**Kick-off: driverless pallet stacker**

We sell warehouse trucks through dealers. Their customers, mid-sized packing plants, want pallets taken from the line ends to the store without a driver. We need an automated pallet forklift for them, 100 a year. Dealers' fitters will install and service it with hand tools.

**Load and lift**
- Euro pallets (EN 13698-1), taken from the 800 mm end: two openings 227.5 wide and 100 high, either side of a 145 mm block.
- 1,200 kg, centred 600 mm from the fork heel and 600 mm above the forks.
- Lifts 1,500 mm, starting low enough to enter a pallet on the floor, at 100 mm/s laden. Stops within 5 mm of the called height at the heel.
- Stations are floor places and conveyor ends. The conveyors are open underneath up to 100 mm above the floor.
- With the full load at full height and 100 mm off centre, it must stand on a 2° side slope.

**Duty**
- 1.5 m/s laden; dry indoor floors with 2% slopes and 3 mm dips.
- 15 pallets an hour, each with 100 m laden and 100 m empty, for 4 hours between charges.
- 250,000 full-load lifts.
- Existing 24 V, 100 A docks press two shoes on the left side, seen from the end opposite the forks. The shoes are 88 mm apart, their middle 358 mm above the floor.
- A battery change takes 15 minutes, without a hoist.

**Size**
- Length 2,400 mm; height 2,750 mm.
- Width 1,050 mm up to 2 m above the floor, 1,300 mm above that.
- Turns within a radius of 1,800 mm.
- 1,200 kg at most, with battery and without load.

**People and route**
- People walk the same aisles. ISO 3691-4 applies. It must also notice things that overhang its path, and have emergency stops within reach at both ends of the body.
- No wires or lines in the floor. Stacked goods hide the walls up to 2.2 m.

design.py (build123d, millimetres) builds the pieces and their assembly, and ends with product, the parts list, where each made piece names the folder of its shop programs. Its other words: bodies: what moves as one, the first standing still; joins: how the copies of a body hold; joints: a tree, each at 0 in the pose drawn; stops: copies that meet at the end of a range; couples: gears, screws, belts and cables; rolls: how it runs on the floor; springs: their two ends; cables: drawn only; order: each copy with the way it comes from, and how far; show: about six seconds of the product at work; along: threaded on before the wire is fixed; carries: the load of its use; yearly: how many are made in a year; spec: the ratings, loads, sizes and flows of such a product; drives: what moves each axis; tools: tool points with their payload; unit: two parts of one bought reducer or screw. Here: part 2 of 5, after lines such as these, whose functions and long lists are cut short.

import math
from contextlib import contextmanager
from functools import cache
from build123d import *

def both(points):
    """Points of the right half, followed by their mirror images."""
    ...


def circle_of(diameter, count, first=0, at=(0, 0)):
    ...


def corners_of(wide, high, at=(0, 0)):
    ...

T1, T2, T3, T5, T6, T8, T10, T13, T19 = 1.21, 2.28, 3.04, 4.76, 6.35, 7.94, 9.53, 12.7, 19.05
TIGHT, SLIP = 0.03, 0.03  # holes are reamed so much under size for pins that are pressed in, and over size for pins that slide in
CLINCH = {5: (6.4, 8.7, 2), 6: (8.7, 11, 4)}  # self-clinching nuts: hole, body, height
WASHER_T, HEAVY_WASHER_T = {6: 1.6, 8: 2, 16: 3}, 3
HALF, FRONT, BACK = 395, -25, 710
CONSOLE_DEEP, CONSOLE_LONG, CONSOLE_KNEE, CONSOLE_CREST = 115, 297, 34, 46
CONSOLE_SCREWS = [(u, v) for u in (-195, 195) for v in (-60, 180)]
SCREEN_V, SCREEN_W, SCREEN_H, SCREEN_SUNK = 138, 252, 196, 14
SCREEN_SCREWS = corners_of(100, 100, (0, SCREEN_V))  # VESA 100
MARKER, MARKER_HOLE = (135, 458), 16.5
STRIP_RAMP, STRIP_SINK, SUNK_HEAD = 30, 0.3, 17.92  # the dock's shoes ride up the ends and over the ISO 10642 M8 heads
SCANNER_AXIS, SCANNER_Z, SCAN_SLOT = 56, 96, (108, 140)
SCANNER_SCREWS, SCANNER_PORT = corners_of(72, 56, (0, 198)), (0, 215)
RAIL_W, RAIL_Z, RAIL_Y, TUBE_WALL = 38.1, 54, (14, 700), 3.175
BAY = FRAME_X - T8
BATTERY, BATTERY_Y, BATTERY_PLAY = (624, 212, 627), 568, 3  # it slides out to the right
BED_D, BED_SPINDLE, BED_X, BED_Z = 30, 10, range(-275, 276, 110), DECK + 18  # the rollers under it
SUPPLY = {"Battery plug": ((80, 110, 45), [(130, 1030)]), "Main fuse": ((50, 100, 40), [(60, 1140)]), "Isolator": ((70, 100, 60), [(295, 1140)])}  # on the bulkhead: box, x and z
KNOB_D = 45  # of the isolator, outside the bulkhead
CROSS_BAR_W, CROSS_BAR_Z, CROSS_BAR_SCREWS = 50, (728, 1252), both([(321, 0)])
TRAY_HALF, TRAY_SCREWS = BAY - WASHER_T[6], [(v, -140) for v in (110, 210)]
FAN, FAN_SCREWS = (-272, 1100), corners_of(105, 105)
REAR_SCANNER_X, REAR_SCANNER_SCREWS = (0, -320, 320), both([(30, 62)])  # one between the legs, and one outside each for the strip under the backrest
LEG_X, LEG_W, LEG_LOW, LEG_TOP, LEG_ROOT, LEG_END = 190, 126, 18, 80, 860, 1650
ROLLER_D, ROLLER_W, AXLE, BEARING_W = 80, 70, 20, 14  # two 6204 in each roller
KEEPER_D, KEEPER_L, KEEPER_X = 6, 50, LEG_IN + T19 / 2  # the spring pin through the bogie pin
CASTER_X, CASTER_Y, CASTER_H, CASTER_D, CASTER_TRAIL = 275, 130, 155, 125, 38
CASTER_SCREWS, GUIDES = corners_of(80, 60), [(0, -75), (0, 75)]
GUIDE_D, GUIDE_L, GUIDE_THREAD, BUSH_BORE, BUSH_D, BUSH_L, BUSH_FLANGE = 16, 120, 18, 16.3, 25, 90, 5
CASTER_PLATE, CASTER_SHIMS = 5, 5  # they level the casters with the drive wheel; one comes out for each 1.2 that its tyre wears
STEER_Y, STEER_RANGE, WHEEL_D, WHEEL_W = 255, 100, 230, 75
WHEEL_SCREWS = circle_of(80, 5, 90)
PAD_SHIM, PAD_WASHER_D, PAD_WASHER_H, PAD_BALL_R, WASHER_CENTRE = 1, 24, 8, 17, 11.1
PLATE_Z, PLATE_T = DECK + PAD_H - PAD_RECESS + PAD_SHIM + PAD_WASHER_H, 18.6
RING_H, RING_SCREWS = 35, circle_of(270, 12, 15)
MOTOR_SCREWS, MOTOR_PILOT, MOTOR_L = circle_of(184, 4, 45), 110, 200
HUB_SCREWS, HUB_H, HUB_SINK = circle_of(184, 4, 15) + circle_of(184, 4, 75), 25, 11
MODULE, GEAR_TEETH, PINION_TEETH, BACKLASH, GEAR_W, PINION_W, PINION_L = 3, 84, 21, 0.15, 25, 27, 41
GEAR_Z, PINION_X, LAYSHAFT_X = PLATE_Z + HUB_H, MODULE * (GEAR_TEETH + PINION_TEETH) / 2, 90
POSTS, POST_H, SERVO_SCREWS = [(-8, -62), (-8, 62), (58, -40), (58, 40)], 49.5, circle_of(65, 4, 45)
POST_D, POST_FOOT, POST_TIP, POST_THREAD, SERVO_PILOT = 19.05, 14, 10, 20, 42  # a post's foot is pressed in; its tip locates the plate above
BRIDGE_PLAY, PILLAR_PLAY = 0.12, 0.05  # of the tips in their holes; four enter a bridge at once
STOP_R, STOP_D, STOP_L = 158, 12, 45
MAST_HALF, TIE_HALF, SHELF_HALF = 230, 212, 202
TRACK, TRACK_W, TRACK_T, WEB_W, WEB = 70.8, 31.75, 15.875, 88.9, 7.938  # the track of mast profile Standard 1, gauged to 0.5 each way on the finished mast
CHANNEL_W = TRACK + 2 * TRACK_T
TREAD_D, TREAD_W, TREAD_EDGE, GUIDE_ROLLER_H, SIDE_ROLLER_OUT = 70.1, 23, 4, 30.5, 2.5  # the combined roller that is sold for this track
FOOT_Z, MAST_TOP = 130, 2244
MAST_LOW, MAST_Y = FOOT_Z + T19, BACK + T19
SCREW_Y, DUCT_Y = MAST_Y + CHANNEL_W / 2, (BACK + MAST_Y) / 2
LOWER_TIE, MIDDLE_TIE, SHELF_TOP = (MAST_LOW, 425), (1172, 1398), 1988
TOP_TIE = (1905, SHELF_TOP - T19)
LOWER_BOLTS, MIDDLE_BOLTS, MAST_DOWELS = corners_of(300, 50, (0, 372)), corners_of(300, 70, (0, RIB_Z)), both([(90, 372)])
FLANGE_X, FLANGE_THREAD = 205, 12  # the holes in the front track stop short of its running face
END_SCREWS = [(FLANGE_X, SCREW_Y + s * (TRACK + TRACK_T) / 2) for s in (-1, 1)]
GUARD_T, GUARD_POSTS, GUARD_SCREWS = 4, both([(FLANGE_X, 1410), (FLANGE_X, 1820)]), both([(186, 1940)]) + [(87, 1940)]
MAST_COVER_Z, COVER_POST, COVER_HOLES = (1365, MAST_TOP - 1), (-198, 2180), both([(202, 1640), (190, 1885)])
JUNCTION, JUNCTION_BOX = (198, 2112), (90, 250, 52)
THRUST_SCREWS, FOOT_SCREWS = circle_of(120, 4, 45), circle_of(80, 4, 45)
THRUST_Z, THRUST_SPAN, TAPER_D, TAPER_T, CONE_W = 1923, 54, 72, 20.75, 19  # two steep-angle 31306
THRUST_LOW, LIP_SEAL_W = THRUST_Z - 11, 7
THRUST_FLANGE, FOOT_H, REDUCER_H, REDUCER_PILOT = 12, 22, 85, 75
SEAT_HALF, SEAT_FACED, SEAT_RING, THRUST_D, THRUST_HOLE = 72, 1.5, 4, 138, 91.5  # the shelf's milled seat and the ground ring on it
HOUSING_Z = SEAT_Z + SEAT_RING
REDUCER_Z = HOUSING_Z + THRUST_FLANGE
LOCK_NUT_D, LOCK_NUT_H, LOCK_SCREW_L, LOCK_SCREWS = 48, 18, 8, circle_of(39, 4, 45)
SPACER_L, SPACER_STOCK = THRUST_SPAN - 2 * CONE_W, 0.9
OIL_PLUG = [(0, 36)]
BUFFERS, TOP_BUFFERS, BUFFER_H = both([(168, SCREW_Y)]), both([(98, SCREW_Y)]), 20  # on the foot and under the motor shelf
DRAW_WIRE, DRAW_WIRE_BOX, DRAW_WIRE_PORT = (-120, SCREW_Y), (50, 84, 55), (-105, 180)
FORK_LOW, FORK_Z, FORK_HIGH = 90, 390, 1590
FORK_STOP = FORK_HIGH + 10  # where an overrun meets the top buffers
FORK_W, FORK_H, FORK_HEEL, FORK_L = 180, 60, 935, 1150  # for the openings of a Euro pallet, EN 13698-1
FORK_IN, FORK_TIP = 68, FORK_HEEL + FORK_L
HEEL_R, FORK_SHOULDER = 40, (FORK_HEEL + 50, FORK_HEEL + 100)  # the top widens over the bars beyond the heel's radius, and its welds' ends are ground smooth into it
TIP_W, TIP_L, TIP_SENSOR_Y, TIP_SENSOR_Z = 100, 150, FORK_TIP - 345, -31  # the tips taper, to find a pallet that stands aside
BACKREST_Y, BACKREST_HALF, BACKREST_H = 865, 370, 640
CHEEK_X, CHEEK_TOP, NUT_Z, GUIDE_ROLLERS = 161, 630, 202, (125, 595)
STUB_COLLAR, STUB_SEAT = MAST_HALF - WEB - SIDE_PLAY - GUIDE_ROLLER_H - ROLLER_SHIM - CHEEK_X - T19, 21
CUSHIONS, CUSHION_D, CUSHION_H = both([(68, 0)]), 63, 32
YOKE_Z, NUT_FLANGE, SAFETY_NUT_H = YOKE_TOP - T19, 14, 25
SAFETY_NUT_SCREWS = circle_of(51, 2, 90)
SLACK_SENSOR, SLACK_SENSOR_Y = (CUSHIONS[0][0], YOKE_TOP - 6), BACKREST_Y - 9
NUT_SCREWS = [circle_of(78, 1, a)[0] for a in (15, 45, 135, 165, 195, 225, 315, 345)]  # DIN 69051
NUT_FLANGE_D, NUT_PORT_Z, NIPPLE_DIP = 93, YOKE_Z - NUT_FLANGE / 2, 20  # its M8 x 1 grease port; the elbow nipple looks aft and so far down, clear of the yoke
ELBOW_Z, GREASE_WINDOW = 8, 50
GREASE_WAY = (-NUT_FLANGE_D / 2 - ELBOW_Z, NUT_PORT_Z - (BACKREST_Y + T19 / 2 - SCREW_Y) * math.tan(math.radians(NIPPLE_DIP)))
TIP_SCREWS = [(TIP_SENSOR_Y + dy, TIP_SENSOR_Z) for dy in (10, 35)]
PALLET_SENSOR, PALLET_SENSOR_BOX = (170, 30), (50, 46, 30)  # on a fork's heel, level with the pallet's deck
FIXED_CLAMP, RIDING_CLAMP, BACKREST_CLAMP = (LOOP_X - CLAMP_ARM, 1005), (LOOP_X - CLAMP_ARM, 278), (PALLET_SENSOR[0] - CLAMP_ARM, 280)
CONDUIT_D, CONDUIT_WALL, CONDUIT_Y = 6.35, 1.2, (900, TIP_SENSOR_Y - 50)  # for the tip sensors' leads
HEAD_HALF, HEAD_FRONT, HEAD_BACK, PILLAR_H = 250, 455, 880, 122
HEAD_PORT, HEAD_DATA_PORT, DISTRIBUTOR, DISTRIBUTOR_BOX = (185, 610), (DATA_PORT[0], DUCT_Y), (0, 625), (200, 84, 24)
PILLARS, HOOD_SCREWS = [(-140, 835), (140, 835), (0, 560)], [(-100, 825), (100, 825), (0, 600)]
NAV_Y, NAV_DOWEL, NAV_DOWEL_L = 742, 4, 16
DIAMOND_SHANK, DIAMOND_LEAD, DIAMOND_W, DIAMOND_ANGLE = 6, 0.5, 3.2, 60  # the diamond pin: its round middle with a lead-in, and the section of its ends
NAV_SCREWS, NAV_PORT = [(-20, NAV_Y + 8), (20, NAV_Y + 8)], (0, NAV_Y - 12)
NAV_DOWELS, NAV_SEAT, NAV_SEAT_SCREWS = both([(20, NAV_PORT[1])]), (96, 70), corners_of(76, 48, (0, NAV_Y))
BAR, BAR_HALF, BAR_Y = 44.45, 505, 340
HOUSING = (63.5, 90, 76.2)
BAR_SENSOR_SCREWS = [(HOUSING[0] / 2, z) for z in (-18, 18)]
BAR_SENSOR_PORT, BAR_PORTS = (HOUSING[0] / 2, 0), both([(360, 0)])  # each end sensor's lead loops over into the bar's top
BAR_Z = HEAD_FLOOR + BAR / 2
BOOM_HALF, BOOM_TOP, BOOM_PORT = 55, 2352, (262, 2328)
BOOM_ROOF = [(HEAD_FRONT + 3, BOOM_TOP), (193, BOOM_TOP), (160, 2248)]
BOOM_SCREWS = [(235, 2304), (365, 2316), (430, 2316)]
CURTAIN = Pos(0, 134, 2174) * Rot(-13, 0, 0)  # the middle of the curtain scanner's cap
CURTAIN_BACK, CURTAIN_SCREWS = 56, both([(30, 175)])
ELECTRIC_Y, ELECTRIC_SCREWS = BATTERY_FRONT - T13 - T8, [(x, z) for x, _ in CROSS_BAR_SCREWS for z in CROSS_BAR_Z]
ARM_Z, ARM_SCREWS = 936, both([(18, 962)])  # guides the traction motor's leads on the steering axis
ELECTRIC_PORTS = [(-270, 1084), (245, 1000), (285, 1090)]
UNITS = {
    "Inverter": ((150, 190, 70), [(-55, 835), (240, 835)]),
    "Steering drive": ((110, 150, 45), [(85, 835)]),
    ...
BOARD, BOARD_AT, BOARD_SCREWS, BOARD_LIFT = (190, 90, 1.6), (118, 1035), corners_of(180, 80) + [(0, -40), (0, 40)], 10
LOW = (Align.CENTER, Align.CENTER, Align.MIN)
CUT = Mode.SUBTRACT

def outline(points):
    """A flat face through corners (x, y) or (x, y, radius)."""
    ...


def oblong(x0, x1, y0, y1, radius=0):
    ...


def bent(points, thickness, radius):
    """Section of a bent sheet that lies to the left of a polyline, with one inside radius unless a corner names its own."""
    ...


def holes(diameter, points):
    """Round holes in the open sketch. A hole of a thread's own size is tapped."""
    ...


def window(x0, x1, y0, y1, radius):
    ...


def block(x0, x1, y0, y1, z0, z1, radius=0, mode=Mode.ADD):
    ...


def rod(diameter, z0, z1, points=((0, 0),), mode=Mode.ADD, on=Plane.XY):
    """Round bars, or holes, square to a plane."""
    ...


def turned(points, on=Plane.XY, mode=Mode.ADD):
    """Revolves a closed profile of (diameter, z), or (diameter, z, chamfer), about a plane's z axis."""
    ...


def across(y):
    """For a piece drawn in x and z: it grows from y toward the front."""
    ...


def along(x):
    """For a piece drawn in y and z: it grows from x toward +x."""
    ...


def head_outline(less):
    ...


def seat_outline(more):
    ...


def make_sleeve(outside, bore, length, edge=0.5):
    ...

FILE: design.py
def gear_outline(teeth):
    """Involute teeth of 20 degrees, the first on +x."""
    pitch, pressure = MODULE * teeth / 2, math.radians(20)
    base, tip, root = pitch * math.cos(pressure), pitch + MODULE, pitch - 1.25 * MODULE
    involute = lambda a: math.tan(a) - a
    half = lambda r: (math.pi * MODULE / 2 - BACKLASH) / (2 * pitch) + involute(pressure) - involute(math.acos(min(1, base / r)))
    at = lambda r, a: Vector(r * math.cos(a), r * math.sin(a))
    low, step, edges = max(base, root), 2 * math.pi / teeth, []
    for k in range(teeth):
        for s in (-1, 1):
            edges.append(Edge.make_three_point_arc(*[at(r, k * step + s * half(r)) for r in (low, (low + tip) / 2, tip)]))
            if low > root:
                edges.append(Edge.make_line(at(root, k * step + s * half(low)), at(low, k * step + s * half(low))))
        edges.append(Edge.make_three_point_arc(*[at(tip, k * step + s * half(tip)) for s in (-1, 0, 1)]))
        edges.append(Edge.make_three_point_arc(at(root, k * step + half(low)), at(root, (k + 0.5) * step), at(root, (k + 1) * step - half(low))))
    return Face(Wire(edges))


def gear_blank():
    with BuildPart() as blank:
        turned([(MOTOR_PILOT, 0, 1), (MODULE * (GEAR_TEETH + 2), 0), (MODULE * (GEAR_TEETH + 2), GEAR_W), (MOTOR_PILOT, GEAR_W, 1)])
    return blank.part


def make_steering_gear():
    with BuildPart() as gear:
        extrude(gear_outline(GEAR_TEETH), GEAR_W, dir=(0, 0, 1))
        rod(MOTOR_PILOT, 0, GEAR_W, mode=CUT)
        chamfer(gear.edges(Select.LAST).filter_by(GeomType.CIRCLE), 1)
        rod(11, 0, GEAR_W, MOTOR_SCREWS, CUT)
    return gear.part


def pinion_blank(bore):
    with BuildPart() as blank:
        turned([(bore, 0), (MODULE * (PINION_TEETH + 2), 0), (MODULE * (PINION_TEETH + 2), PINION_W), (40, PINION_W), (40, PINION_L, 1), (bore, PINION_L)])
    return blank.part


SET_SCREW_Z = (PINION_W + PINION_L) / 2
KEYWAYS = {10: (3, 1.4), 20: (6, 2.8)}  # DIN 6885: width and depth for each bore


def make_pinion(bore):
    key, depth = KEYWAYS[bore]
    with BuildPart() as pinion:
        extrude(gear_outline(PINION_TEETH), PINION_W, dir=(0, 0, 1))
        turned([(0, PINION_W), (40, PINION_W), (40, PINION_L, 1), (0, PINION_L)])
        rod(bore, 0, PINION_L, mode=CUT)
        block(0, bore / 2 + depth, -key / 2, key / 2, 0, PINION_L, mode=CUT)
        rod(6, 0, 21, [(0, SET_SCREW_Z)], CUT, Plane.XZ)
    return pinion.part


def make_steering_pinion():
    return make_pinion(20)


def make_encoder_pinion():
    return make_pinion(10)


def make_pinion_bridge(pilot=SERVO_PILOT):
    with BuildPart() as plate:
        with BuildSketch():
            add(outline([(-42, -30, 10), (-20, -78, 12), (72, -54, 12), (72, 54, 12), (-20, 78, 12), (-42, 30, 10)]))
            holes(pilot, [(0, 0)])
            holes(6.6, SERVO_SCREWS)
            holes(POST_TIP, POSTS)
        extrude(amount=T10)
    return plate.part


def make_post(foot, high, tip, play):
    """Its shoulders are z = 0 and high."""
    tight, sliding, top = POST_FOOT + 0.04, POST_TIP - play, high + tip
    with BuildPart() as post:
        turned([(0, -foot), (tight, -foot, 0.8), (tight, 0), (POST_D, 0), (POST_D, high), (sliding, high), (sliding, top, 0.5), (6, top), (6, top - POST_THREAD), (0, top - POST_THREAD)])
    return post.part


def make_bridge_post():
    return make_post(17, POST_H, 8, BRIDGE_PLAY)


# ---------------------------------------------------------------- mast

# Each end sensor sees a guide roller's face, 1.5 away, over the last 40 before the buffers. There the lift creeps at 15 mm/s; if it comes in faster it is stopped, which takes 17
END_SENSORS, END_SENSOR_X = [(SCREW_Y - 18, FORK_LOW + GUIDE_ROLLERS[0] + 15), (SCREW_Y - 18, FORK_STOP + GUIDE_ROLLERS[1] - 15)], MAST_HALF - WEB - 1.5


def make_track(side=1, posts=()):
    """A track bar; the back of its upright is x = 0."""
    with BuildPart() as track:
        with BuildSketch(Plane.XY.offset(MAST_LOW)):
            with Locations((-side * (WEB + TRACK_W / 2), 0)):
                Rectangle(TRACK_W, TRACK_T)
        extrude(amount=MAST_TOP - MAST_LOW)
        for z in (MAST_LOW, MAST_TOP - 16):
            rod(6, z, z + 16, [(side * (FLANGE_X - MAST_HALF), 0)], CUT)
        for x, z in posts:
            rod(6, TRACK_T / 2 - FLANGE_THREAD, TRACK_T / 2, [(x - side * MAST_HALF, z)], CUT, Plane.XZ)
    return track.part


def make_front_track(side):
    return make_track(side, [(x, z) for x, z in GUARD_POSTS + [COVER_POST] if x * side > 0])


def make_upright(side):
    """The rail's web, its back on x = 0."""
    with BuildPart() as upright:
        with BuildSketch(Plane.XY.offset(MAST_LOW)):
            with Locations((-side * WEB / 2, 0)):
                Rectangle(WEB, WEB_W)
        extrude(amount=MAST_TOP - MAST_LOW)
        if side > 0:
            rod(12, -WEB, 0, [(y - SCREW_Y, z) for y, z in END_SENSORS], CUT, Plane.YZ)
    return upright.part


def make_tie(span, tapped, thread, dowels=()):
    with BuildPart() as tie:
        with BuildSketch():
            add(oblong(-TIE_HALF, TIE_HALF, *span))
            holes(thread, tapped)
            if dowels:
                holes(12 - TIGHT, dowels)
                holes(24, [DRAW_WIRE_PORT])
        extrude(amount=T19)
    return tie.part


def make_lower_tie():
    return make_tie(LOWER_TIE, LOWER_BOLTS, 16, MAST_DOWELS)


def make_middle_tie():
    return make_tie(MIDDLE_TIE, MIDDLE_BOLTS, 16)


def make_top_tie():
    return make_tie(TOP_TIE, GUARD_SCREWS, 6)


def about_screw(points):
    return [(x, SCREW_Y + y) for x, y in points]


def shelf_blank():
    with BuildPart() as plate:
        with BuildSketch():
            add(outline(both([(SHELF_HALF, BACK), (SHELF_HALF, MAST_Y), (140, MAST_Y, 10), (95, SCREW_Y + SEAT_HALF, 12)])))
            holes(THRUST_HOLE, [(0, SCREW_Y)])  # the housing is set to the nut's line, then tightened
            holes(10, about_screw(THRUST_SCREWS))
            holes(8, TOP_BUFFERS)
        extrude(amount=T19)
    return plate.part


def make_motor_shelf():
    with BuildPart() as plate:
        add(shelf_blank())
        block(-SEAT_HALF, SEAT_HALF, BACK, SCREW_Y + SEAT_HALF, T19 - SEAT_FACED, T19, mode=CUT)  # milled flat once tie and gussets are welded on
    return plate.part


def make_seat_ring(thickness=SEAT_RING):
    """Ground on a sine plate to the tilt measured on the finished mast, 0.6 degrees at most, so that its top is square to the tracks within 0.02 degrees."""
    with BuildPart() as ring:
        with BuildSketch():
            Circle(THRUST_D / 2)
            holes(THRUST_HOLE, [(0, 0)])
            holes(10, THRUST_SCREWS)
            window(-20, 20, THRUST_D / 2 - 2, THRUST_D, 0)  # this flat faces the forks
        extrude(amount=thickness)
    return ring.part


def make_shelf_gusset():
    with BuildPart() as plate:
        extrude(outline([(MAST_Y, TOP_TIE[0] + 4), (MAST_Y + 15, TOP_TIE[0] + 4), (SCREW_Y + 65, TOP_TIE[1] - 12), (SCREW_Y + 65, TOP_TIE[1]), (MAST_Y, TOP_TIE[1])]), T10)
    return plate.part


def make_mast_foot():
    with BuildPart() as plate:
        with BuildSketch():
            add(oblong(-LEG_X - LEG_W / 2, LEG_X + LEG_W / 2, BACK + 1, MAST_Y + CHANNEL_W + 6, 6))
            holes(6.6, both(END_SCREWS))
            holes(6, about_screw(FOOT_SCREWS))
            holes(8, BUFFERS)
            holes(5, ears(DRAW_WIRE_BOX, DRAW_WIRE))
        extrude(amount=T19)
    return plate.part


def make_thrust_housing():  # seats for two 31306 and the lip seal under them; grease enters between the cups
    cup, low, middle = TAPER_D - 0.04, THRUST_LOW - HOUSING_Z, THRUST_Z + THRUST_SPAN / 2 - HOUSING_Z
    seat, upper = (middle + s * (THRUST_SPAN / 2 - TAPER_T) for s in (-1, 1))
    with BuildPart() as housing:
        turned([(cup, low, 1), (90, low, 1), (90, 0), (THRUST_D, 0, 1), (THRUST_D, THRUST_FLANGE, 1), (REDUCER_PILOT, THRUST_FLANGE, 1), (REDUCER_PILOT, upper + 16),
                (cup, upper + 16, 1), (cup, upper), (62, upper), (62, seat), (cup, seat)])
        rod(9, 0, THRUST_FLANGE, THRUST_SCREWS, CUT)
        rod(6, -50, 0, [(0, middle)], CUT, Plane.XZ)
    return housing.part


def make_preload_spacer(stock=0):
    """Turned SPACER_STOCK too long, then ground to the gap measured between its own cones in their housing, plus 0.02 to 0.05 of end play. It takes the lock nut's force."""
    return make_sleeve(38, 30.1, SPACER_L + stock, 0.5 + stock / 2)


def make_foot_housing():  # sliding seat for a 6206
    with BuildPart() as housing:
        turned([(54, 0, 1), (98, 0, 1), (98, FOOT_H, 1), (62, FOOT_H, 1), (62, 4), (54, 4)])
        rod(7, 0, FOOT_H, FOOT_SCREWS, CUT)
    return housing.part


def make_mast_cover():
    with BuildPart() as cover:
        face, (low, high) = BACK - T2, MAST_COVER_Z
        extrude(Pos(0, 0, low) * bent([(-HEAD_HALF, BACK + 28), (-HEAD_HALF, face), (HEAD_HALF, face), (HEAD_HALF, BACK + 28)], T2, T2), high - low)
        with BuildSketch(Plane(across(BACK))):
            add(oblong(-163, 163, 1300, TOP_TIE[0], 6))
            add(oblong(-134, 134, SHELF_TOP, 2300, 6))
        extrude(amount=T2, mode=CUT)
        for d, points in ((6.6, GUARD_POSTS + GUARD_SCREWS + [COVER_POST]), (5, COVER_HOLES), (CLINCH[5][0], ears(JUNCTION_BOX, JUNCTION)), (40, [(JUNCTION[0] + 12, JUNCTION[1] - 70)])):
            rod(d, 0, T2, points, CUT, Plane(across(BACK)))
    return cover.part


def make_mast_guard():
    with BuildPart() as guard:
        with BuildSketch():
            add(oblong(-222, 222, 1388, 1960, 8))
            holes(6.6, GUARD_POSTS + GUARD_SCREWS)
        extrude(amount=GUARD_T)
    return guard.part


def make_guard_spacer():
    return make_sleeve(15, 6.6, T19)


# ---------------------------------------------------------------- carriage


def make_backrest():
    with BuildPart() as plate:
        with BuildSketch():
            add(outline(both([(92, 25, 10), (92, -FORK_H), (LEG_X - FORK_IN, -FORK_H), (LEG_X - FORK_IN, -T6), (LEG_X + FORK_IN, -T6), (LEG_X + FORK_IN, -FORK_H),
                              (BACKREST_HALF, -FORK_H, 15), (BACKREST_HALF, BACKREST_H, 25), (HEAD_HALF + 40, BACKREST_H, 20), (HEAD_HALF + 10, CHEEK_TOP, 20)])))
            window(-135, 135, 360, 570, 25)
            holes(GREASE_WINDOW, [GREASE_WAY])  # for the grease gun
            for s in (-1, 1):
                window(s * 205, s * 340, 300, 590, 25)
                window(s * (REAR_SCANNER_X[2] - 25), s * (REAR_SCANNER_X[2] + 25), -25, 260, 15)  # with the forks down, the outer scanner looks through it
            holes(5, [(PALLET_SENSOR[0] - x, PALLET_SENSOR[1] + z) for x, z in ears(PALLET_SENSOR_BOX)] + [RIDING_CLAMP, BACKREST_CLAMP])
            holes(12, [SLACK_SENSOR])
        extrude(amount=T19)
    return plate.part


def make_cheek():
    low, high = MAST_LOW + BUFFER_H - FORK_LOW, CHEEK_TOP
    with BuildPart() as plate:
        with BuildSketch():
            add(outline([(MAST_Y + 8, low, 15), (BACKREST_Y, low), (BACKREST_Y, high), (MAST_Y + 8, high, 15)]))
            holes(30.3, [(SCREW_Y, z) for z in GUIDE_ROLLERS])
        extrude(amount=T19)
    return plate.part


def make_roller_stub():
    tip = STUB_COLLAR + STUB_SEAT
    with BuildPart() as stub:
        turned([(0, -T19 + 5), (30, -T19 + 5, 1), (30, 0), (44, 0, 0.5), (44, STUB_COLLAR, 0.5), (35.03, STUB_COLLAR), (35.03, tip, 1), (0, tip)])
    return stub.part


def make_nut_shelf():
    with BuildPart() as plate:
        with BuildSketch():
            add(oblong(-CHEEK_X, CHEEK_X, MAST_Y + 4, BACKREST_Y))
            holes(68, [(0, SCREW_Y)])
            holes(GUIDE_D + 2, about_screw(CUSHIONS))
            holes(4, [DRAW_WIRE])
        extrude(amount=T19)
    return plate.part


def make_nut_gusset():  # its top meets the top buffer
    low, high = NUT_Z + T19, TOP_TIE[1] - BUFFER_H - FORK_STOP
    with BuildPart() as plate:
        extrude(outline([(MAST_Y + 14, low), (BACKREST_Y, low), (BACKREST_Y, high), (SCREW_Y - 20, high), (MAST_Y + 14, low + 15)]), T10)
    return plate.part


def make_nut_yoke():  # the slack sensor looks at its tongue
    x = CUSHIONS[0][0]
    with BuildPart() as plate:
        with BuildSketch():
            RectangleRounded(2 * x + CUSHION_D + 5, 92, 20)
            add(oblong(x - 14, x + 14, 0, SLACK_SENSOR_Y - 2 - SCREW_Y, 3))
            holes(64, [(0, 0)])
            holes(8, NUT_SCREWS)
            holes(12, CUSHIONS)
        extrude(amount=T19)
    return plate.part


def make_fork_bar():
    root = BACKREST_Y + T19
    with BuildPart() as bar:
        extrude(outline([(root, -FORK_H), (FORK_TIP - TIP_L - 220, -FORK_H, 200), (FORK_TIP - TIP_L, -20, 8), (FORK_TIP - TIP_L, -T6), (FORK_HEEL, -T6, HEEL_R), (root + 25, 250, 10), (root, 250)]), T19)
        rod(4.5, 0, T19, TIP_SCREWS, CUT)
    return bar.part


def make_fork_top():
    with BuildPart() as plate:
        extrude(outline(both([(FORK_IN - 0.2, BACKREST_Y + T19), (FORK_IN - 0.2, FORK_SHOULDER[0]), (FORK_W / 2, FORK_SHOULDER[1]), (FORK_W / 2, FORK_TIP - TIP_L, 100), (TIP_W / 2, FORK_TIP, 25)])), T6)
    return plate.part


def make_fork_nose():  # stiffens the tip beyond the bars
    with BuildPart() as plate:
        extrude(outline(both([(FORK_IN, FORK_TIP - TIP_L - 80), (FORK_IN, FORK_TIP - 100, 100), (TIP_W / 2 - 7, FORK_TIP - 8, 18)])), T10)
    return plate.part


def make_fork_conduit():
    with BuildPart() as tube:
        for d, mode in ((CONDUIT_D, Mode.ADD), (CONDUIT_D - 2 * CONDUIT_WALL, CUT)):
            rod(d, 0, CONDUIT_Y[1] - CONDUIT_Y[0], mode=mode)
    return tube.part


# ---------------------------------------------------------------- head


def make_head_plate():
    with BuildPart() as plate:
        with BuildSketch():
            add(head_outline(0))
            add(oblong(-BOOM_HALF, BOOM_HALF, BAR_Y - BAR / 2 - 8, HEAD_FRONT + 50))
            window(-85, 122, SCREW_Y - 85, SCREW_Y + 82, 25)
            holes(6.6, both(END_SCREWS))
            holes(POST_FOOT, PILLARS)
            holes(5, ears(DISTRIBUTOR_BOX, DISTRIBUTOR))
            holes(24, [HEAD_PORT, HEAD_DATA_PORT])
        extrude(amount=T10)
    return plate.part


def make_head_pillar():
    return make_post(9, PILLAR_H, 4, PILLAR_PLAY)


def make_laser_plate():  # carries the navigation laser under the hood's top
    with BuildPart() as plate:
        with BuildSketch():
            add(outline(PILLARS))
            offset(amount=14)
            holes(POST_TIP, PILLARS)
            holes(6, HOOD_SCREWS)
            holes(5, NAV_SEAT_SCREWS)
            holes(NAV_DOWEL + SLIP, NAV_DOWELS)
            holes(9, NAV_SCREWS)
            holes(24, [NAV_PORT])
        extrude(amount=T5)
    return plate.part


def make_laser_seat():  # stands through the hood; its dowel locates the laser on the plate, and its diamond pin clocks it
    with BuildPart() as plate:
        with BuildSketch():
            add(seat_outline(0))
            holes(5.5, NAV_SEAT_SCREWS)
            holes(NAV_DOWEL - TIGHT, NAV_DOWELS)
            holes(4.5, NAV_SCREWS)
            holes(MARKER_HOLE, [NAV_PORT])
        extrude(amount=T6)
    return plate.part

def diamond_pin_blank():
    tight, sliding, shank, end = NAV_DOWEL + 0.01, NAV_DOWEL - 0.04, DIAMOND_SHANK / 2, NAV_DOWEL_L / 2
    half = [(0, end), (sliding, end, 0.8), (sliding, shank), (tight, shank - DIAMOND_LEAD)]
    with BuildPart() as pin:
        turned(half + [(d, -z, *edge) for d, z, *edge in half[::-1]])
    return pin.part


def diamond_section():
    x, y = DIAMOND_W / 2, DIAMOND_W / 2 / math.tan(math.radians(DIAMOND_ANGLE / 2))
    return outline([(x, 0), (0, y), (-x, 0), (0, -y)])


def make_diamond_pin():  # pressed in with its lands square to the line to the dowel, so that the holes' distance may stray by 0.1
    with BuildPart() as pin:
        rod(2 * NAV_DOWEL, -DIAMOND_SHANK / 2, DIAMOND_SHANK / 2)
        extrude(diamond_section(), NAV_DOWEL_L / 2, both=True)
        add(diamond_pin_blank(), mode=Mode.INTERSECT)
    return pin.part


def make_sensor_bar():
    with BuildPart() as bar:
        with BuildSketch(Plane.YZ):
            Rectangle(BAR, BAR)
            Rectangle(BAR - 2 * TUBE_WALL, BAR - 2 * TUBE_WALL, mode=CUT)
        extrude(amount=BAR_HALF, both=True)
        rod(24, -BAR, 0, mode=CUT, on=Plane.XZ)
        rod(11, 0, BAR, BAR_PORTS, CUT)
    return bar.part


def make_boom_cheek():
    with BuildPart() as plate:
        with BuildSketch():
            seat = [(*tuple((CURTAIN * Pos(0, y, CURTAIN_BACK - 4)).position)[1:], 8) for y in (30, 205)]
            add(outline([*seat, (385, MAST_TOP - 5, 10), (HEAD_FRONT - 1, MAST_TOP - 5), (HEAD_FRONT + 4, BOOM_TOP + 4), (190, BOOM_TOP + 4, 22), (156, 2250, 10)]))
            with Locations((BAR_Y, BAR_Z)):
                Rectangle(BAR + 0.4, BAR + 0.4, mode=CUT)
            holes(24, [BOOM_PORT])
            holes(6, BOOM_SCREWS)
        extrude(amount=T5)
    return plate.part


def make_boom_floor():
    with BuildPart() as plate:
        with BuildSketch():
            add(oblong(-BOOM_HALF, BOOM_HALF, 40, 195))
            holes(6, CURTAIN_SCREWS)
        extrude(amount=T6)
    return plate.part


def make_boom_cover():
    with BuildPart() as cover:
        extrude(Plane.YZ * bent(BOOM_ROOF, T2, 20), BOOM_HALF, both=True)
    return cover.part


def make_sensor_housing():
    """A length of tube across the end of the bar, which lies on x = 0."""
    wide, long, high = HOUSING
    with BuildPart() as housing:
        with BuildSketch(Plane.XZ), Locations((wide / 2, 0)):
            Rectangle(wide, high)
            Rectangle(wide - 2 * TUBE_WALL, high - 2 * TUBE_WALL, mode=CUT)
        extrude(amount=long / 2, both=True)
    return housing.part


def make_sensor_seat():
    wide, long, high = HOUSING
    with BuildPart() as plate:
        with BuildSketch():
            add(oblong(TUBE_WALL + 0.1, wide - TUBE_WALL - 0.1, TUBE_WALL - high / 2 + 0.1, high / 2 - TUBE_WALL - 0.1, 3))
            holes(4.5, BAR_SENSOR_SCREWS)
            holes(11, [BAR_SENSOR_PORT])
        extrude(amount=T3)
    return plate.part


# ---------------------------------------------------------------- electrics


def ears(size, at=(0, 0)):
    """Screw holes of a boxed unit: four if it is large, else two."""
    four = corners_of(size[0] - 16, size[1] - 12, at)
    return four if size[0] >= 150 else four[::3]


def make_electrical_plate():
    with BuildPart() as plate:
        with BuildSketch():
            add(oblong(4 - BAY, BAY - 4, CROSS_BAR_Z[0] - 14, CROSS_BAR_Z[1] + 14, 8))
            holes(5, [p for size, spots in UNITS.values() for at in spots for p in ears(size, at)] + ARM_SCREWS)
            holes(3, [(BOARD_AT[0] + x, BOARD_AT[1] + z) for x, z in BOARD_SCREWS])
            holes(56, ELECTRIC_PORTS)
            holes(7, ELECTRIC_SCREWS)
        extrude(amount=T8)
    return plate.part


def make_cable_arm():
    with BuildPart() as arm:
        extrude(Plane.YZ * bent([(STEER_Y - 32, ARM_Z), (ELECTRIC_Y, ARM_Z), (ELECTRIC_Y, ARM_Z + 40)], T5, T5), 30, both=True)
        rod(40, ARM_Z, ARM_Z + T5, [(0, STEER_Y)], CUT)
        rod(5.5, 0, T5, ARM_SCREWS, CUT, Plane(across(ELECTRIC_Y)))
    return arm.part


def make_console_tray():
    top = -CONSOLE_DEEP
    with BuildPart() as tray:
        extrude(across(235) * bent(both([(TRAY_HALF, top - 38), (TRAY_HALF, top)]), T3, T3), 150)
        block(-205, 205, -75, 250, top - T3, top, 10)
        block(-140, 140, -55, 30, top - T3, top, 15, CUT)
        rod(CLINCH[5][0], top - T3, top, CONSOLE_SCREWS, CUT)
        rod(4.5, top - T3, top, SCREEN_SCREWS, CUT)
        rod(50, top - T3, top, [(0, SCREEN_V)], CUT)
        rod(CLINCH[6][0], -BAY, BAY, TRAY_SCREWS, CUT, Plane.YZ)
    return tray.part


def make_output_board():
    with BuildPart() as board:
        with BuildSketch():
            Rectangle(*BOARD[:2])
            holes(3.2, BOARD_SCREWS)
        extrude(amount=BOARD[2])
    return board.part


# ---------------------------------------------------------------- bought: fasteners and bearings

PITCH = {3: 0.5, 4: 0.7, 5: 0.8, 6: 1, 8: 1.25, 10: 1.5, 12: 1.75, 16: 2}
CAP_HEAD = {3: (5.5, 2.5), 4: (7, 3), 5: (8.5, 4), 6: (10, 5), 8: (13, 6), 10: (16, 8), 12: (18, 10), 16: (24, 14)}  # ISO 4762: head, key
BUTTON_HEAD = {4: (7.6, 2.5), 5: (9.5, 3), 6: (10.5, 4), 8: (14, 5), 10: (17.5, 6)}  # ISO 7380
GREASE_NIPPLE_DEEP = 5.5  # length of the thread
GREASE_NIPPLE_HEAD = 6.5  # diameter of the head's bead, which the coupler grips


def hexagon(flats, z0, z1, mode=Mode.ADD):
    extrude(Pos(0, 0, z0) * outline(circle_of(flats / math.cos(math.pi / 6), 6)), z1 - z0, mode=mode)


def make_screw(d, length):
    head, key = CAP_HEAD[d]
    with BuildPart() as screw:
        turned([(0, -length), (d, -length, min(0.12 * d, 0.6)), (d, 0), (head, 0), (head, d, 0.1 * d), (0, d)])
        hexagon(key, 0.45 * d, d, CUT)
    return screw.part


def make_button_screw(d, length):
    head, key = BUTTON_HEAD[d]
    with BuildPart() as screw:
        turned([(0, -length), (d, -length, min(0.12 * d, 0.6)), (d, 0), (0, 0)])
        revolve(Plane.XZ * outline([(0, 0), (head / 2, 0), (head / 2, 0.55 * d, 0.46 * d), (0, 0.55 * d)]))
        hexagon(key, 0.22 * d, d, CUT)
    return screw.part


def make_sunk_screw(length):
    with BuildPart() as screw:
        turned([(0, -length), (8, -length, 0.8), (8, 4 - SUNK_HEAD / 2), (SUNK_HEAD, 0), (0, 0)])
        hexagon(5, -3.5, 0, CUT)
    return screw.part


def make_set_screw(length, d=6):
    with BuildPart() as screw:
        turned([(0, -length), (d, -length, d / 10), (d, 0), (0, 0)])
        hexagon(d / 2, -0.39 * length, 0, CUT)
    return screw.part


def make_nut(d, flats, high):
    with BuildPart() as nut:
        hexagon(flats, 0, high)
        turned([(d, 0), (1.17 * flats, 0, 1), (1.17 * flats, high, 1), (d, high)], mode=Mode.INTERSECT)
    return nut.part


def make_clinch_nut(d):
    shank, body, high = CLINCH[d]
    with BuildPart() as nut:
        turned([(d, -0.9), (shank, -0.9), (shank, 0), (body, 0), (body, high), (d, high)])
    return nut.part


def make_wire_anchor():
    with BuildPart() as anchor:
        hexagon(7, 0, 10)
        rod(4, -6, 0)
    return anchor.part


def make_washer(d):
    return make_ring(d + 0.4, 3 * d, WASHER_T[d])


def make_spherical_washer():
    """DIN 6319 C; its flat face is z = 0."""
    with BuildPart() as washer:
        with Locations((0, 0, WASHER_CENTRE)):
            Sphere(PAD_BALL_R)
        rod(PAD_WASHER_D, -PAD_WASHER_H, 0, mode=Mode.INTERSECT)
        rod(13, -PAD_WASHER_H, 0, mode=CUT)
    return washer.part


def make_conical_seat():
    """DIN 6319 D, under its washer."""
    slope, top = math.radians(30), 5 - PAD_WASHER_H
    apex = WASHER_CENTRE - PAD_BALL_R / math.cos(slope)
    with BuildPart() as seat:
        turned([(14.2, -PAD_WASHER_H), (PAD_WASHER_D, -PAD_WASHER_H, 0.5), (PAD_WASHER_D, top), (2 * (top - apex) / math.tan(slope), top), (14.2, apex + 7.1 * math.tan(slope))])
    return seat.part


def make_dowel(length, d=12):
    with BuildPart() as pin:
        turned([(0, 0), (d, 0, d / 15), (d, length, d / 15), (0, length)])
    return pin.part


def make_spring_pin():
    with BuildPart() as pin:
        turned([(3.6, 0), (KEEPER_D, 0, 0.6), (KEEPER_D, KEEPER_L, 0.6), (3.6, KEEPER_L)])
        block(0, KEEPER_D, -0.4, 0.4, 0, KEEPER_L, mode=CUT)
    return pin.part


def make_grease_nipple(thread=6, flats=7, body=3, angle=0, knee=3):
    """DIN 71412. The head leaves the thread's axis at the height knee, and leans from it by angle."""
    head, foot = Pos(0, 0, knee) * Rot(0, angle, 0), body - knee
    with BuildPart() as nipple:
        turned([(0, -GREASE_NIPPLE_DEEP), (thread, -GREASE_NIPPLE_DEEP, 0.6), (thread, 0), (0, 0)])
        with BuildSketch():
            RegularPolygon(flats / 2, 6, major_radius=False, rotation=30)  # a flat faces +x
        extrude(amount=body)
        turned([(0, -1), (6, -1), (6, foot), (4.9, foot + 1.4), (4.9, foot + 2.8), (GREASE_NIPPLE_HEAD, foot + 3.8), (GREASE_NIPPLE_HEAD, foot + 4.9), (3.2, foot + 7.5), (0, foot + 7.5)], Plane(head))
        with Locations(head * Pos(0, 0, foot + 7.5)):
            Cylinder(1, 1, mode=CUT)
            with Locations((0, 0, -0.9)):
                Sphere(0.9)  # the ball that closes it
        rod(2.5, -GREASE_NIPPLE_DEEP, knee, mode=CUT)
    return nipple.part


def make_standoff(d, length):
    with BuildPart() as post:
        hexagon(CAP_HEAD[d][0], 0, length)
        rod(d, -4 * d / 3, 0)
        rod(d, length - 2.5 * d, length, mode=CUT)
    return post.part


def make_guide_screw(length=GUIDE_L):
    with BuildPart() as screw:
        turned([(0, -GUIDE_THREAD), (12, -GUIDE_THREAD, 0.8), (12, 0), (GUIDE_D - 0.05, 0, 0.4), (GUIDE_D - 0.05, length), (24, length), (24, length + 11, 1), (0, length + 11)])
        hexagon(8, length + 5, length + 11, CUT)
    return screw.part


def make_ring(bore, outside, width, edge=0):
    with BuildPart() as ring:
        rod(outside, 0, width)
        rod(bore, 0, width, mode=CUT)
        if edge:
            chamfer(ring.edges().filter_by(GeomType.CIRCLE), edge)
    return ring.part


def make_foot_bearing_inner():  # the balls are drawn as one ridge
    with BuildPart() as ring:
        turned([(30, 0, 1), (42, 0), (42, 4), (54, 4, 2), (54, 12, 2), (42, 12), (42, 16), (30, 16, 1)])
    return ring.part


def make_foot_bearing_outer():
    with BuildPart() as ring:
        turned([(42.2, 0), (62, 0, 1), (62, 16, 1), (42.2, 16), (42.2, 12.1), (54.1, 12.1), (54.1, 3.9), (42.2, 3.9)])
    return ring.part


def make_lip_seal():
    with BuildPart() as seal:
        turned([(42, 0), (TAPER_D, 0), (TAPER_D, LIP_SEAL_W, 0.5), (67, LIP_SEAL_W), (67, 2), (46, 2), (46, 6), (40, 6), (40, 4.5)])
    return seal.part


def make_taper_cup():
    with BuildPart() as cup:
        turned([(52, 0), (TAPER_D, 0, 1.5), (TAPER_D, 14), (67.4, 14)])
    return cup.part


def make_taper_cone():  # rollers drawn as one cone
    with BuildPart() as cone:
        turned([(30, TAPER_T - CONE_W), (42, TAPER_T - CONE_W), (42, 3), (55.2, 3), (67.3, 14), (52, 18), (52, TAPER_T), (30, TAPER_T, 1)])
    return cone.part


def make_lock_nut():  # set screws in its top face spread the slit, which locks it on the thread's flanks
    slit = LOCK_NUT_H - LOCK_SCREW_L
    with BuildPart() as nut:
        turned([(30, 0), (LOCK_NUT_D, 0, 1), (LOCK_NUT_D, slit), (33, slit), (33, slit + 1), (LOCK_NUT_D, slit + 1), (LOCK_NUT_D, LOCK_NUT_H, 1), (30, LOCK_NUT_H)])
        with PolarLocations(LOCK_NUT_D / 2, 4):
            Box(4, 5, LOCK_NUT_H, align=LOW, mode=CUT)
        rod(4, slit, LOCK_NUT_H, LOCK_SCREWS, CUT)
    return nut.part


def make_slewing_outer():
    with BuildPart() as ring:
        turned([(228, 0), (295, 0, 1.5), (295, RING_H, 1.5), (228, RING_H), (228, 27.5), (248, 17.5), (228, 7.5)])
        rod(11, 0, RING_H, RING_SCREWS, CUT)
        rod(17.5, 0, 11, RING_SCREWS, CUT)
    return ring.part


def make_slewing_inner():  # the crossed rollers are drawn as one ridge
    with BuildPart() as ring:
        turned([(160, 0, 1.5), (227, 0), (227, 7.5), (227.8, 7.5), (247.8, 17.5), (227.8, 27.5), (227, 27.5), (227, RING_H), (160, RING_H, 1.5)])
        rod(11, 0, RING_H, HUB_SCREWS + MOTOR_SCREWS, CUT)
    return ring.part


TREAD = (GUIDE_ROLLER_H - SIDE_ROLLER_OUT - TREAD_W, GUIDE_ROLLER_H - SIDE_ROLLER_OUT)


def make_guide_roller_hub():
    near, far = TREAD
    with BuildPart() as hub:
        turned([(35, 0, 1), (48, 0), (48, near), (54, near), (54, near + 2), (48, near + 2), (48, far - 2), (54, far - 2), (54, far), (0, far), (0, STUB_SEAT + 0.5), (35, STUB_SEAT + 0.5)])
        rod(8, -8, 8, [(0, GUIDE_ROLLER_H - 4)], on=Plane.YZ)  # side thrust roller, drawn fast in the hub
    return hub.part


def make_guide_roller():
    near, far = TREAD
    with BuildPart() as roller:
        turned([(54.2, near), (TREAD_D, near), (TREAD_D, far), (54.2, far), (54.2, far - 2.1), (48.1, far - 2.1), (48.1, near + 2.1), (54.2, near + 2.1)])
        fillet(roller.edges().filter_by(GeomType.CIRCLE).group_by(SortBy.RADIUS)[-1], TREAD_EDGE)
    return roller.part


def make_buffer():
    with BuildPart() as buffer:
        turned([(0, -10), (8, -10, 0.6), (8, 0), (30, 0), (30, BUFFER_H, 2), (0, BUFFER_H)])
    return buffer.part


# ---------------------------------------------------------------- bought: wheels and drives


def make_load_roller():
    end, seat = ROLLER_W / 2, 46.98
    with BuildPart() as roller:
        turned([(seat, -end, 0.5), (ROLLER_D, -end, 3), (ROLLER_D, end, 3), (seat, end, 0.5), (seat, end - BEARING_W), (41, end - BEARING_W), (41, BEARING_W - end), (seat, BEARING_W - end)])
    return roller.part


CASTER_AXLE = [(CASTER_TRAIL, CASTER_D / 2 - CASTER_H)]


def make_caster_plate():
    with BuildPart() as plate:
        block(-50, 50, -42.5, 42.5, -CASTER_PLATE, 0, 8)
        turned([(0, -CASTER_PLATE), (72, -CASTER_PLATE), (72, -14.9), (24, -14.9), (24, -20.1), (40, -20.1), (40, -24), (0, -24)])
        rod(9, -CASTER_PLATE, 0, CASTER_SCREWS, CUT)
    return plate.part


def make_caster_fork():
    with BuildPart() as fork:
        extrude(Plane.YZ * outline([(-32, -15), (30, -110, 14), (58, -106, 14), (32, -15)]), 32, both=True)
        block(-27, 27, -40, 70, -120, -20, mode=CUT)
        rod(24.1, -20, -15, mode=CUT)
        rod(12, -34, 34, CASTER_AXLE, on=Plane.YZ)
    return fork.part


def make_caster_wheel():
    with BuildPart() as wheel:
        half = [(12.1, 26.9), (40, 26.9), (40, 6), (95, 6), (95, 25), (CASTER_D, 25, 4)]
        turned(half + [(d, -z, *edge) for d, z, *edge in half[::-1]], Plane(Pos(0, *CASTER_AXLE[0]) * along(0)))
    return wheel.part


AXLE_PLANE = Plane(Pos(0, 0, WHEEL_D / 2) * along(0))


def make_drive_wheel():
    with BuildPart() as wheel:
        turned([(50, -8), (168, -8), (168, -WHEEL_W / 2), (190, -WHEEL_W / 2), (190, WHEEL_W / 2), (168, WHEEL_W / 2), (168, 8), (50, 8, 1)])
        rod(11, -8, 8, WHEEL_SCREWS, CUT)
    return wheel.part


def make_drive_tyre():
    with BuildPart() as tyre:
        turned([(190, -WHEEL_W / 2), (WHEEL_D, -WHEEL_W / 2, 5), (WHEEL_D, WHEEL_W / 2, 5), (190, WHEEL_W / 2)])
    return tyre.part


def make_gearbox_case():
    top, lay = PLATE_Z - RING_H, [(LAYSHAFT_X, 0)]
    with BuildPart() as case:
        turned([(0, 238), (210, 238, 3), (210, top), (159.96, top), (159.96, top + 4, 1), (50, top + 4), (50, top + 28), (0, top + 28)])
        rod(160, 238, top - 5, lay)
        block(45, 124, -45, 45, WHEEL_D / 2, 238, 12)
        turned([(0, 24), (72, 24), (80, 44), (170, 44, 4), (170, 128, 14), (0, 128)], AXLE_PLANE)
        rod(STOP_D, top - 5, top + 25, [(STOP_R, 0)])
        for d, z0, z1, at in ((148, 250, 280, lay), (40, 250, 280, [(0, 0)]), (30.1, 242, top + 28, [(0, 0)]), (25.1, 160, 294, lay)):
            rod(d, z0, z1, at, CUT)
        rod(152, 56, 104, mode=CUT, on=AXLE_PLANE)
        rod(40.1, 20, 120.1, mode=CUT, on=AXLE_PLANE)
        rod(10, top - 21, top, HUB_SCREWS, CUT)
    return case.part


def keyed_bore(d, key, z0, z1):
    """DIN 6885."""
    rod(d, z0, z1, mode=CUT)
    block(0, d / 2 + 3.3, -key / 2, key / 2, z0, z1, mode=CUT)


def make_gearbox_input():  # gears are drawn at their pitch circles
    top = GEAR_Z + GEAR_W - 6
    with BuildPart() as shaft:
        rod(30, 242.1, top)
        rod(35.6, 251, 279.9)
        keyed_bore(20, 6, top - 36, top)
    return shaft.part


def make_gearbox_layshaft():
    with BuildPart() as shaft:
        turned([(0, 168), (20, 168), (24, 187), (24, 192), (25, 192), (25, 250.1), (144, 250.1), (144, 279), (25, 279), (25, 293.9), (0, 293.9)], Plane(Pos(LAYSHAFT_X, 0)))
    return shaft.part


def make_gearbox_output():
    with BuildPart() as shaft:
        turned([(0, -4), (49.96, -4, 1), (49.96, 8), (110, 8), (110, 22), (40, 22), (40, 56.1), (144, 56.1), (144, 77.5), (106, 79.5), (106, 70), (40, 70), (40, 120), (0, 120)], AXLE_PLANE)
        rod(10, 8, 22, WHEEL_SCREWS, CUT, AXLE_PLANE)
    return shaft.part


def make_motor_stator():
    """Both induction motors have this frame; the flange face is z = 0."""
    with BuildPart() as stator:
        turned([(0, -4), (MOTOR_PILOT - 0.04, -4, 0.8), (MOTOR_PILOT - 0.04, 0), (149, 0), (149, MOTOR_L, 4), (0, MOTOR_L)])
        rod(8, 20, MOTOR_L - 14, circle_of(150, 8, 22.5), CUT)
        block(-75, 75, -75, 75, 0, 12, 8)
        block(70, 105, -30, 30, 60, 145, 5)  # terminal box
        rod(11, 0, 12, MOTOR_SCREWS, CUT)
        rod(86, 22, MOTOR_L - 22, mode=CUT)
        rod(25.1, -4, MOTOR_L, mode=CUT)
    return stator.part


def make_motor_rotor():
    with BuildPart() as rotor:
        turned([(0, -40), (20, -40, 1), (20, -4), (25, -4), (25, 22.1), (40, 22.1), (40, 40), (85, 40), (85, MOTOR_L - 40), (40, MOTOR_L - 40), (40, MOTOR_L - 22.1), (25, MOTOR_L - 22.1),
                (25, MOTOR_L), (20, MOTOR_L), (20, MOTOR_L + 40), (10, MOTOR_L + 40), (10, MOTOR_L + 72), (0, MOTOR_L + 72)])
        block(0, 12.5, -3, 3, -37, -9)
    return rotor.part


def make_motor_brake():
    with BuildPart() as brake:
        turned([(35, MOTOR_L + 9.2), (128, MOTOR_L + 9.2), (128, MOTOR_L + 48, 1.5), (35, MOTOR_L + 48)])
        rod(10, MOTOR_L, MOTOR_L + 54, circle_of(112, 3, 60))
    return brake.part


def make_brake_disc():
    with BuildPart() as disc:
        turned([(20, MOTOR_L + 0.1), (98, MOTOR_L + 0.1), (98, MOTOR_L + 9.1), (34, MOTOR_L + 9.1), (34, MOTOR_L + 20), (20, MOTOR_L + 20)])
    return disc.part


def make_motor_encoder():
    with BuildPart() as encoder:
        turned([(10.2, MOTOR_L + 48), (58, MOTOR_L + 48), (58, MOTOR_L + 82, 2), (0, MOTOR_L + 82), (0, MOTOR_L + 74), (10.2, MOTOR_L + 74)])
        rod(12, 25, 42, [(0, MOTOR_L + 66)], on=Plane.YZ)
    return encoder.part


def make_steering_motor():
    with BuildPart() as case:
        turned([(20.1, -4), (SERVO_PILOT - 0.03, -4, 0.5), (SERVO_PILOT - 0.03, 0), (80, 0, 1), (80, 85, 2), (0, 85), (0, 40), (40.2, 40), (40.2, 20), (20.1, 20)])
        block(-30, 30, -30, 30, 85, 195, 8)
        rod(54, 195, 220)
        rod(18, 25, 48, [(0, 175)], on=Plane.YZ)
        rod(6, 0, 14, SERVO_SCREWS, CUT)
    return case.part


def make_steering_shaft():
    with BuildPart() as shaft:
        turned([(0, -54), (20, -54, 1), (20, 20.1), (40, 20.1), (40, 39.9), (0, 39.9)])
        block(0, 12.5, -2.99, 2.99, -50, -18)
    return shaft.part


def make_steering_encoder():
    with BuildPart() as case:
        turned([(10.1, -4), (SERVO_PILOT - 0.03, -4, 0.5), (SERVO_PILOT - 0.03, 0), (80, 0, 1), (80, 16, 1), (58, 16), (58, 65, 2), (0, 65), (0, 30), (20.2, 30), (20.2, 20), (10.1, 20)])
        rod(12, 65, 78)
        rod(6, 0, 14, SERVO_SCREWS, CUT)
    return case.part


def make_encoder_shaft():
    with BuildPart() as shaft:
        turned([(0, -40), (10, -40, 0.5), (10, 20.1), (20, 20.1), (20, 29.9), (0, 29.9)])
        block(-5, 5, -6, -4.5, -40, -12, mode=CUT)
        block(0, 6.2, -1.49, 1.49, -38, -18)
    return shaft.part


def make_lift_reducer():
    with BuildPart() as case:
        turned([(45.1, -4), (REDUCER_PILOT - 0.04, -4, 0.8), (REDUCER_PILOT - 0.04, 0), (138, 0), (138, REDUCER_H - 18), (45.1, REDUCER_H - 18)])
        block(-75, 75, -75, 75, REDUCER_H - 18, REDUCER_H, 8)
        rod(100, 20, 62, mode=CUT)
        rod(32.1, 62, REDUCER_H, mode=CUT)
        rod(MOTOR_PILOT, REDUCER_H - 5, REDUCER_H, mode=CUT)
        rod(10, REDUCER_H - 18, REDUCER_H, MOTOR_SCREWS, CUT)
        rod(8, 0, 18, THRUST_SCREWS, CUT)
        rod(18, 67, 70, OIL_PLUG, CUT, Plane.XZ)
    return case.part


def make_oil_plug():
    with BuildPart() as plug:
        rod(16, 67, 73, OIL_PLUG, on=Plane.XZ)
        extrude(Plane.XZ.offset(69) * outline(circle_of(7, 6, at=OIL_PLUG[0])), 4, mode=CUT)
    return plug.part


def make_reducer_carrier():
    with BuildPart() as carrier:
        turned([(0, 0), (45, 0), (45, 20.1), (98, 20.1), (98, 61.9), (50.4, 61.9), (50.4, 40), (0, 40)])
        keyed_bore(22, 6, 0, 37)
    return carrier.part


def make_reducer_sun():
    with BuildPart() as sun:
        rod(32, 40.1, REDUCER_H - 6)
        rod(50, 56, 61.9)
        keyed_bore(20, 6, REDUCER_H - 42, REDUCER_H)
    return sun.part


def make_ball_screw():  # its ball track is left out
    low, top = MAST_LOW + FOOT_H, REDUCER_Z
    with BuildPart() as screw:
        turned([(0, low - 18), (30, low - 18, 1), (30, low), (40, low, 1), (40, THRUST_Z, 1), (30, THRUST_Z), (30, top - 2, 1), (22, top - 2), (22, top + 35, 1), (0, top + 35)])
        block(0, 13.5, -3, 3, top + 3, top + 31)
    return screw.part


NUT_PORT, NUT_PORT_X = [(0, FORK_Z + NUT_PORT_Z)], (-NUT_FLANGE_D / 2, 10 - NUT_FLANGE_D / 2)
NUT_LOW = FORK_Z + YOKE_Z - NUT_FLANGE
SAFETY_NUT_THREAD = (NUT_LOW, NUT_LOW + 10)


def make_ball_nut():
    seat, low = FORK_Z + YOKE_Z, NUT_LOW
    with BuildPart() as nut:
        turned([(40.1, low), (NUT_FLANGE_D, low), (NUT_FLANGE_D, seat), (63, seat), (63, seat + 79, 0.8), (40.1, seat + 79)])
        block(-50, 50, -35, 35, low, seat + 79, mode=Mode.INTERSECT)
        rod(9, low, seat, NUT_SCREWS, CUT)
        rod(5, *SAFETY_NUT_THREAD, SAFETY_NUT_SCREWS, CUT)
        rod(8, *NUT_PORT_X, NUT_PORT, CUT, Plane.YZ)
        rod(3, NUT_PORT_X[1], 0, NUT_PORT, CUT, Plane.YZ)  # to the balls, between the wipers
    return nut.part


def make_safety_nut():  # its ridge runs clear in the ball track and takes the load if the balls are lost; the ridge is left out
    low, high = NUT_LOW - SAFETY_NUT_H, NUT_LOW
    with BuildPart() as nut:
        turned([(40.4, low), (62, low, 1), (62, high), (40.4, high)])
        rod(5.5, low, high, SAFETY_NUT_SCREWS, CUT)
    return nut.part


# ---------------------------------------------------------------- bought: sensors, controls and supply


def make_unit(wide, high, deep, fins=0):
    """A boxed unit on a base with ears, its sockets on the face."""
    with BuildPart() as unit:
        block(-wide / 2, wide / 2, -high / 2, high / 2, 0, 3, 3)
        block(-wide / 2, wide / 2, 13 - high / 2, high / 2 - 13, 3, deep - 8, 4)
        for s in (-1, 1):
            block(6 - wide / 2, wide / 2 - 6, s * (high / 2 - 25) - 8, s * (high / 2 - 25) + 8, deep - 8, deep, 2)
        if fins:
            with Locations((0, 0, deep - 8)), GridLocations(12, 0, fins, 1):
                Box(6, high - 80, 24, mode=CUT)
        rod(5.5, 0, 3, ears((wide, high)), CUT)
    return unit.part


def make_isolator():
    """Its knob stands out behind its base."""
    with BuildPart() as switch:
        add(make_unit(*SUPPLY["Isolator"][0]))
        rod(KNOB_D, -T10 - 10, 0)
        block(-6, 6, -21, 21, -T10 - 34, -T10 - 10, 4)
    return switch.part


def make_potted_box(wide, high, deep, sockets=()):
    """A sealed unit on a base with ears, with M12 sockets on its face."""
    with BuildPart() as unit:
        block(-wide / 2, wide / 2, -high / 2, high / 2, 0, 3, 3)
        block(-wide / 2, wide / 2, 12 - high / 2, high / 2 - 12, 3, deep, 4)
        if sockets:
            rod(12, deep, deep + 10, sockets)
        rod(5.5, 0, 3, ears((wide, high)), CUT)
    return unit.part


def make_battery_tray():
    wide, long, high = BATTERY
    with BuildPart() as tray:
        block(-wide / 2, wide / 2, -long / 2, long / 2, 0, high, 5)
        block(4 - wide / 2, wide / 2 - 4, 4 - long / 2, long / 2 - 4, 4, high, mode=CUT)
        rod(25, -wide, wide, [(0, high - 25)], CUT, Plane.YZ)
        handle = [(wide / 2, -60), (wide / 2 + 45, -60), (wide / 2 + 45, 60), (wide / 2, 60)]
        extrude(Pos(0, 0, 150) * bent(handle, 6, 10), 20)
    return tray.part


def make_bed_spindle():  # its two ball bearings are drawn as ridges
    end, seat = BATTERY[1] / 2 + BATTERY_PLAY, BATTERY[1] / 2 - 8
    half = [(0, end + T8), (BED_SPINDLE, end + T8, 0.5), (BED_SPINDLE, end - 0.3), (14, end - 0.3), (14, seat), (22, seat), (22, seat - 6), (BED_SPINDLE, seat - 6)]
    with BuildPart() as spindle:
        turned(half + [(d, -z, *edge) for d, z, *edge in half[::-1]])
    return spindle.part


def make_bed_roller():
    end, seat = BATTERY[1] / 2 - 4, BATTERY[1] / 2 - 8
    half = [(26, seat - 6), (22.1, seat - 6), (22.1, seat + 0.1), (14.4, seat + 0.1), (14.4, end), (BED_D, end, 1)]
    with BuildPart() as roller:
        turned(half + [(d, -z, *edge) for d, z, *edge in half[::-1]])
    return roller.part


def make_battery_cells():
    wide, long, high = BATTERY
    cells = [(k - 5.5) * (wide - 8) / 12 for k in range(12)]
    with BuildPart() as pack:
        block(4 - wide / 2, wide / 2 - 4, 4 - long / 2, long / 2 - 4, 4, high - 45)
        rod(30, high - 45, high - 25, [(x, 0) for x in cells])
        rod(20, high - 45, high - 20, [(x, y) for x in cells for y in (-60, 60)])
        with Locations(*[((a + b) / 2, 60 * (-1) ** k, high - 26) for k, (a, b) in enumerate(zip(cells, cells[1:]))]):
            Box(50, 14, 8)
    return pack.part


def make_fan_frame():
    with BuildPart() as frame:
        block(-60, 60, -60, 60, 0, 25, 6)
        rod(116, 0, 25, mode=CUT)
        rod(42, 0, 4)
        with PolarLocations(39, 4):
            Box(40, 5, 3, align=LOW)
        rod(4.5, 0, 25, FAN_SCREWS, CUT)
    return frame.part


def make_fan_guard():
    with BuildPart() as guard:
        with BuildSketch():
            for radius in range(57, 10, -9):
                Circle(radius)
                Circle(radius - 1.6, mode=CUT)
            for angle in (-45, 45):
                Rectangle(148, 3, rotation=angle)
            with Locations(*FAN_SCREWS):
                Circle(5)
            holes(4.5, FAN_SCREWS)
        extrude(amount=1.6)
    return guard.part


def make_fan_rotor():
    with BuildPart() as rotor:
        rod(42, 4, 24)
        with Locations((0, 0, 14)), PolarLocations(37, 7):
            Box(37, 22, 1.5, rotation=(40, 0, 0))
    return rotor.part


def make_front_scanner():
    """Upside down; its back is y = 0, its cap z = 0."""
    with BuildPart() as body:
        extrude(Pos(0, 0, 46) * outline(both([(51, -106, 30), (51, 0, 5)])), 106)
        rod(5, 0, 9, [(x, z - SCANNER_Z) for x, z in SCANNER_SCREWS], CUT, Plane.XZ)
    return body.part


def make_front_scanner_optics():
    with BuildPart() as optics:
        turned([(0, 0), (96, 0, 2), (96, 10), (72, 46), (0, 46)], Plane(Pos(0, -SCANNER_AXIS)))
        block(2, 20, -107, -106, 44, 100)
        block(2, 20, -107, -85, 44, 46)
    return optics.part


def make_rear_scanner():
    with BuildPart() as body:
        extrude(Pos(0, 0, 40) * outline(both([(50, 0, 4), (50, 100, 35)])), 45)
        turned([(0, 85), (66, 85), (84, 112), (84, 120, 2), (0, 120)], Plane(Pos(0, 55)))
        rod(5, -9, 0, REAR_SCANNER_SCREWS, CUT, Plane.XZ)
    return body.part


def make_curtain_scanner():
    with BuildPart() as body:
        extrude(across(152) * outline(both([(51, -53, 42), (51, CURTAIN_BACK, 3)])), 92)
        block(-45, 45, 140, 190, CURTAIN_BACK - 4, CURTAIN_BACK, 5)
        rod(6.6, 0, CURTAIN_BACK, CURTAIN_SCREWS, CUT)
    return body.part


def make_curtain_optics():
    with BuildPart() as optics:
        turned([(0, 0), (104, 0, 3), (104, -14), (80, -60), (0, -60)], Plane.XZ)
    return optics.part


def make_curtain_lamp():
    with BuildPart() as lens:
        turned([(0, -60), (9, -60), (9, -57, 1), (0, -57)], Plane(across(0) * Pos(18, -45)))
    return lens.part
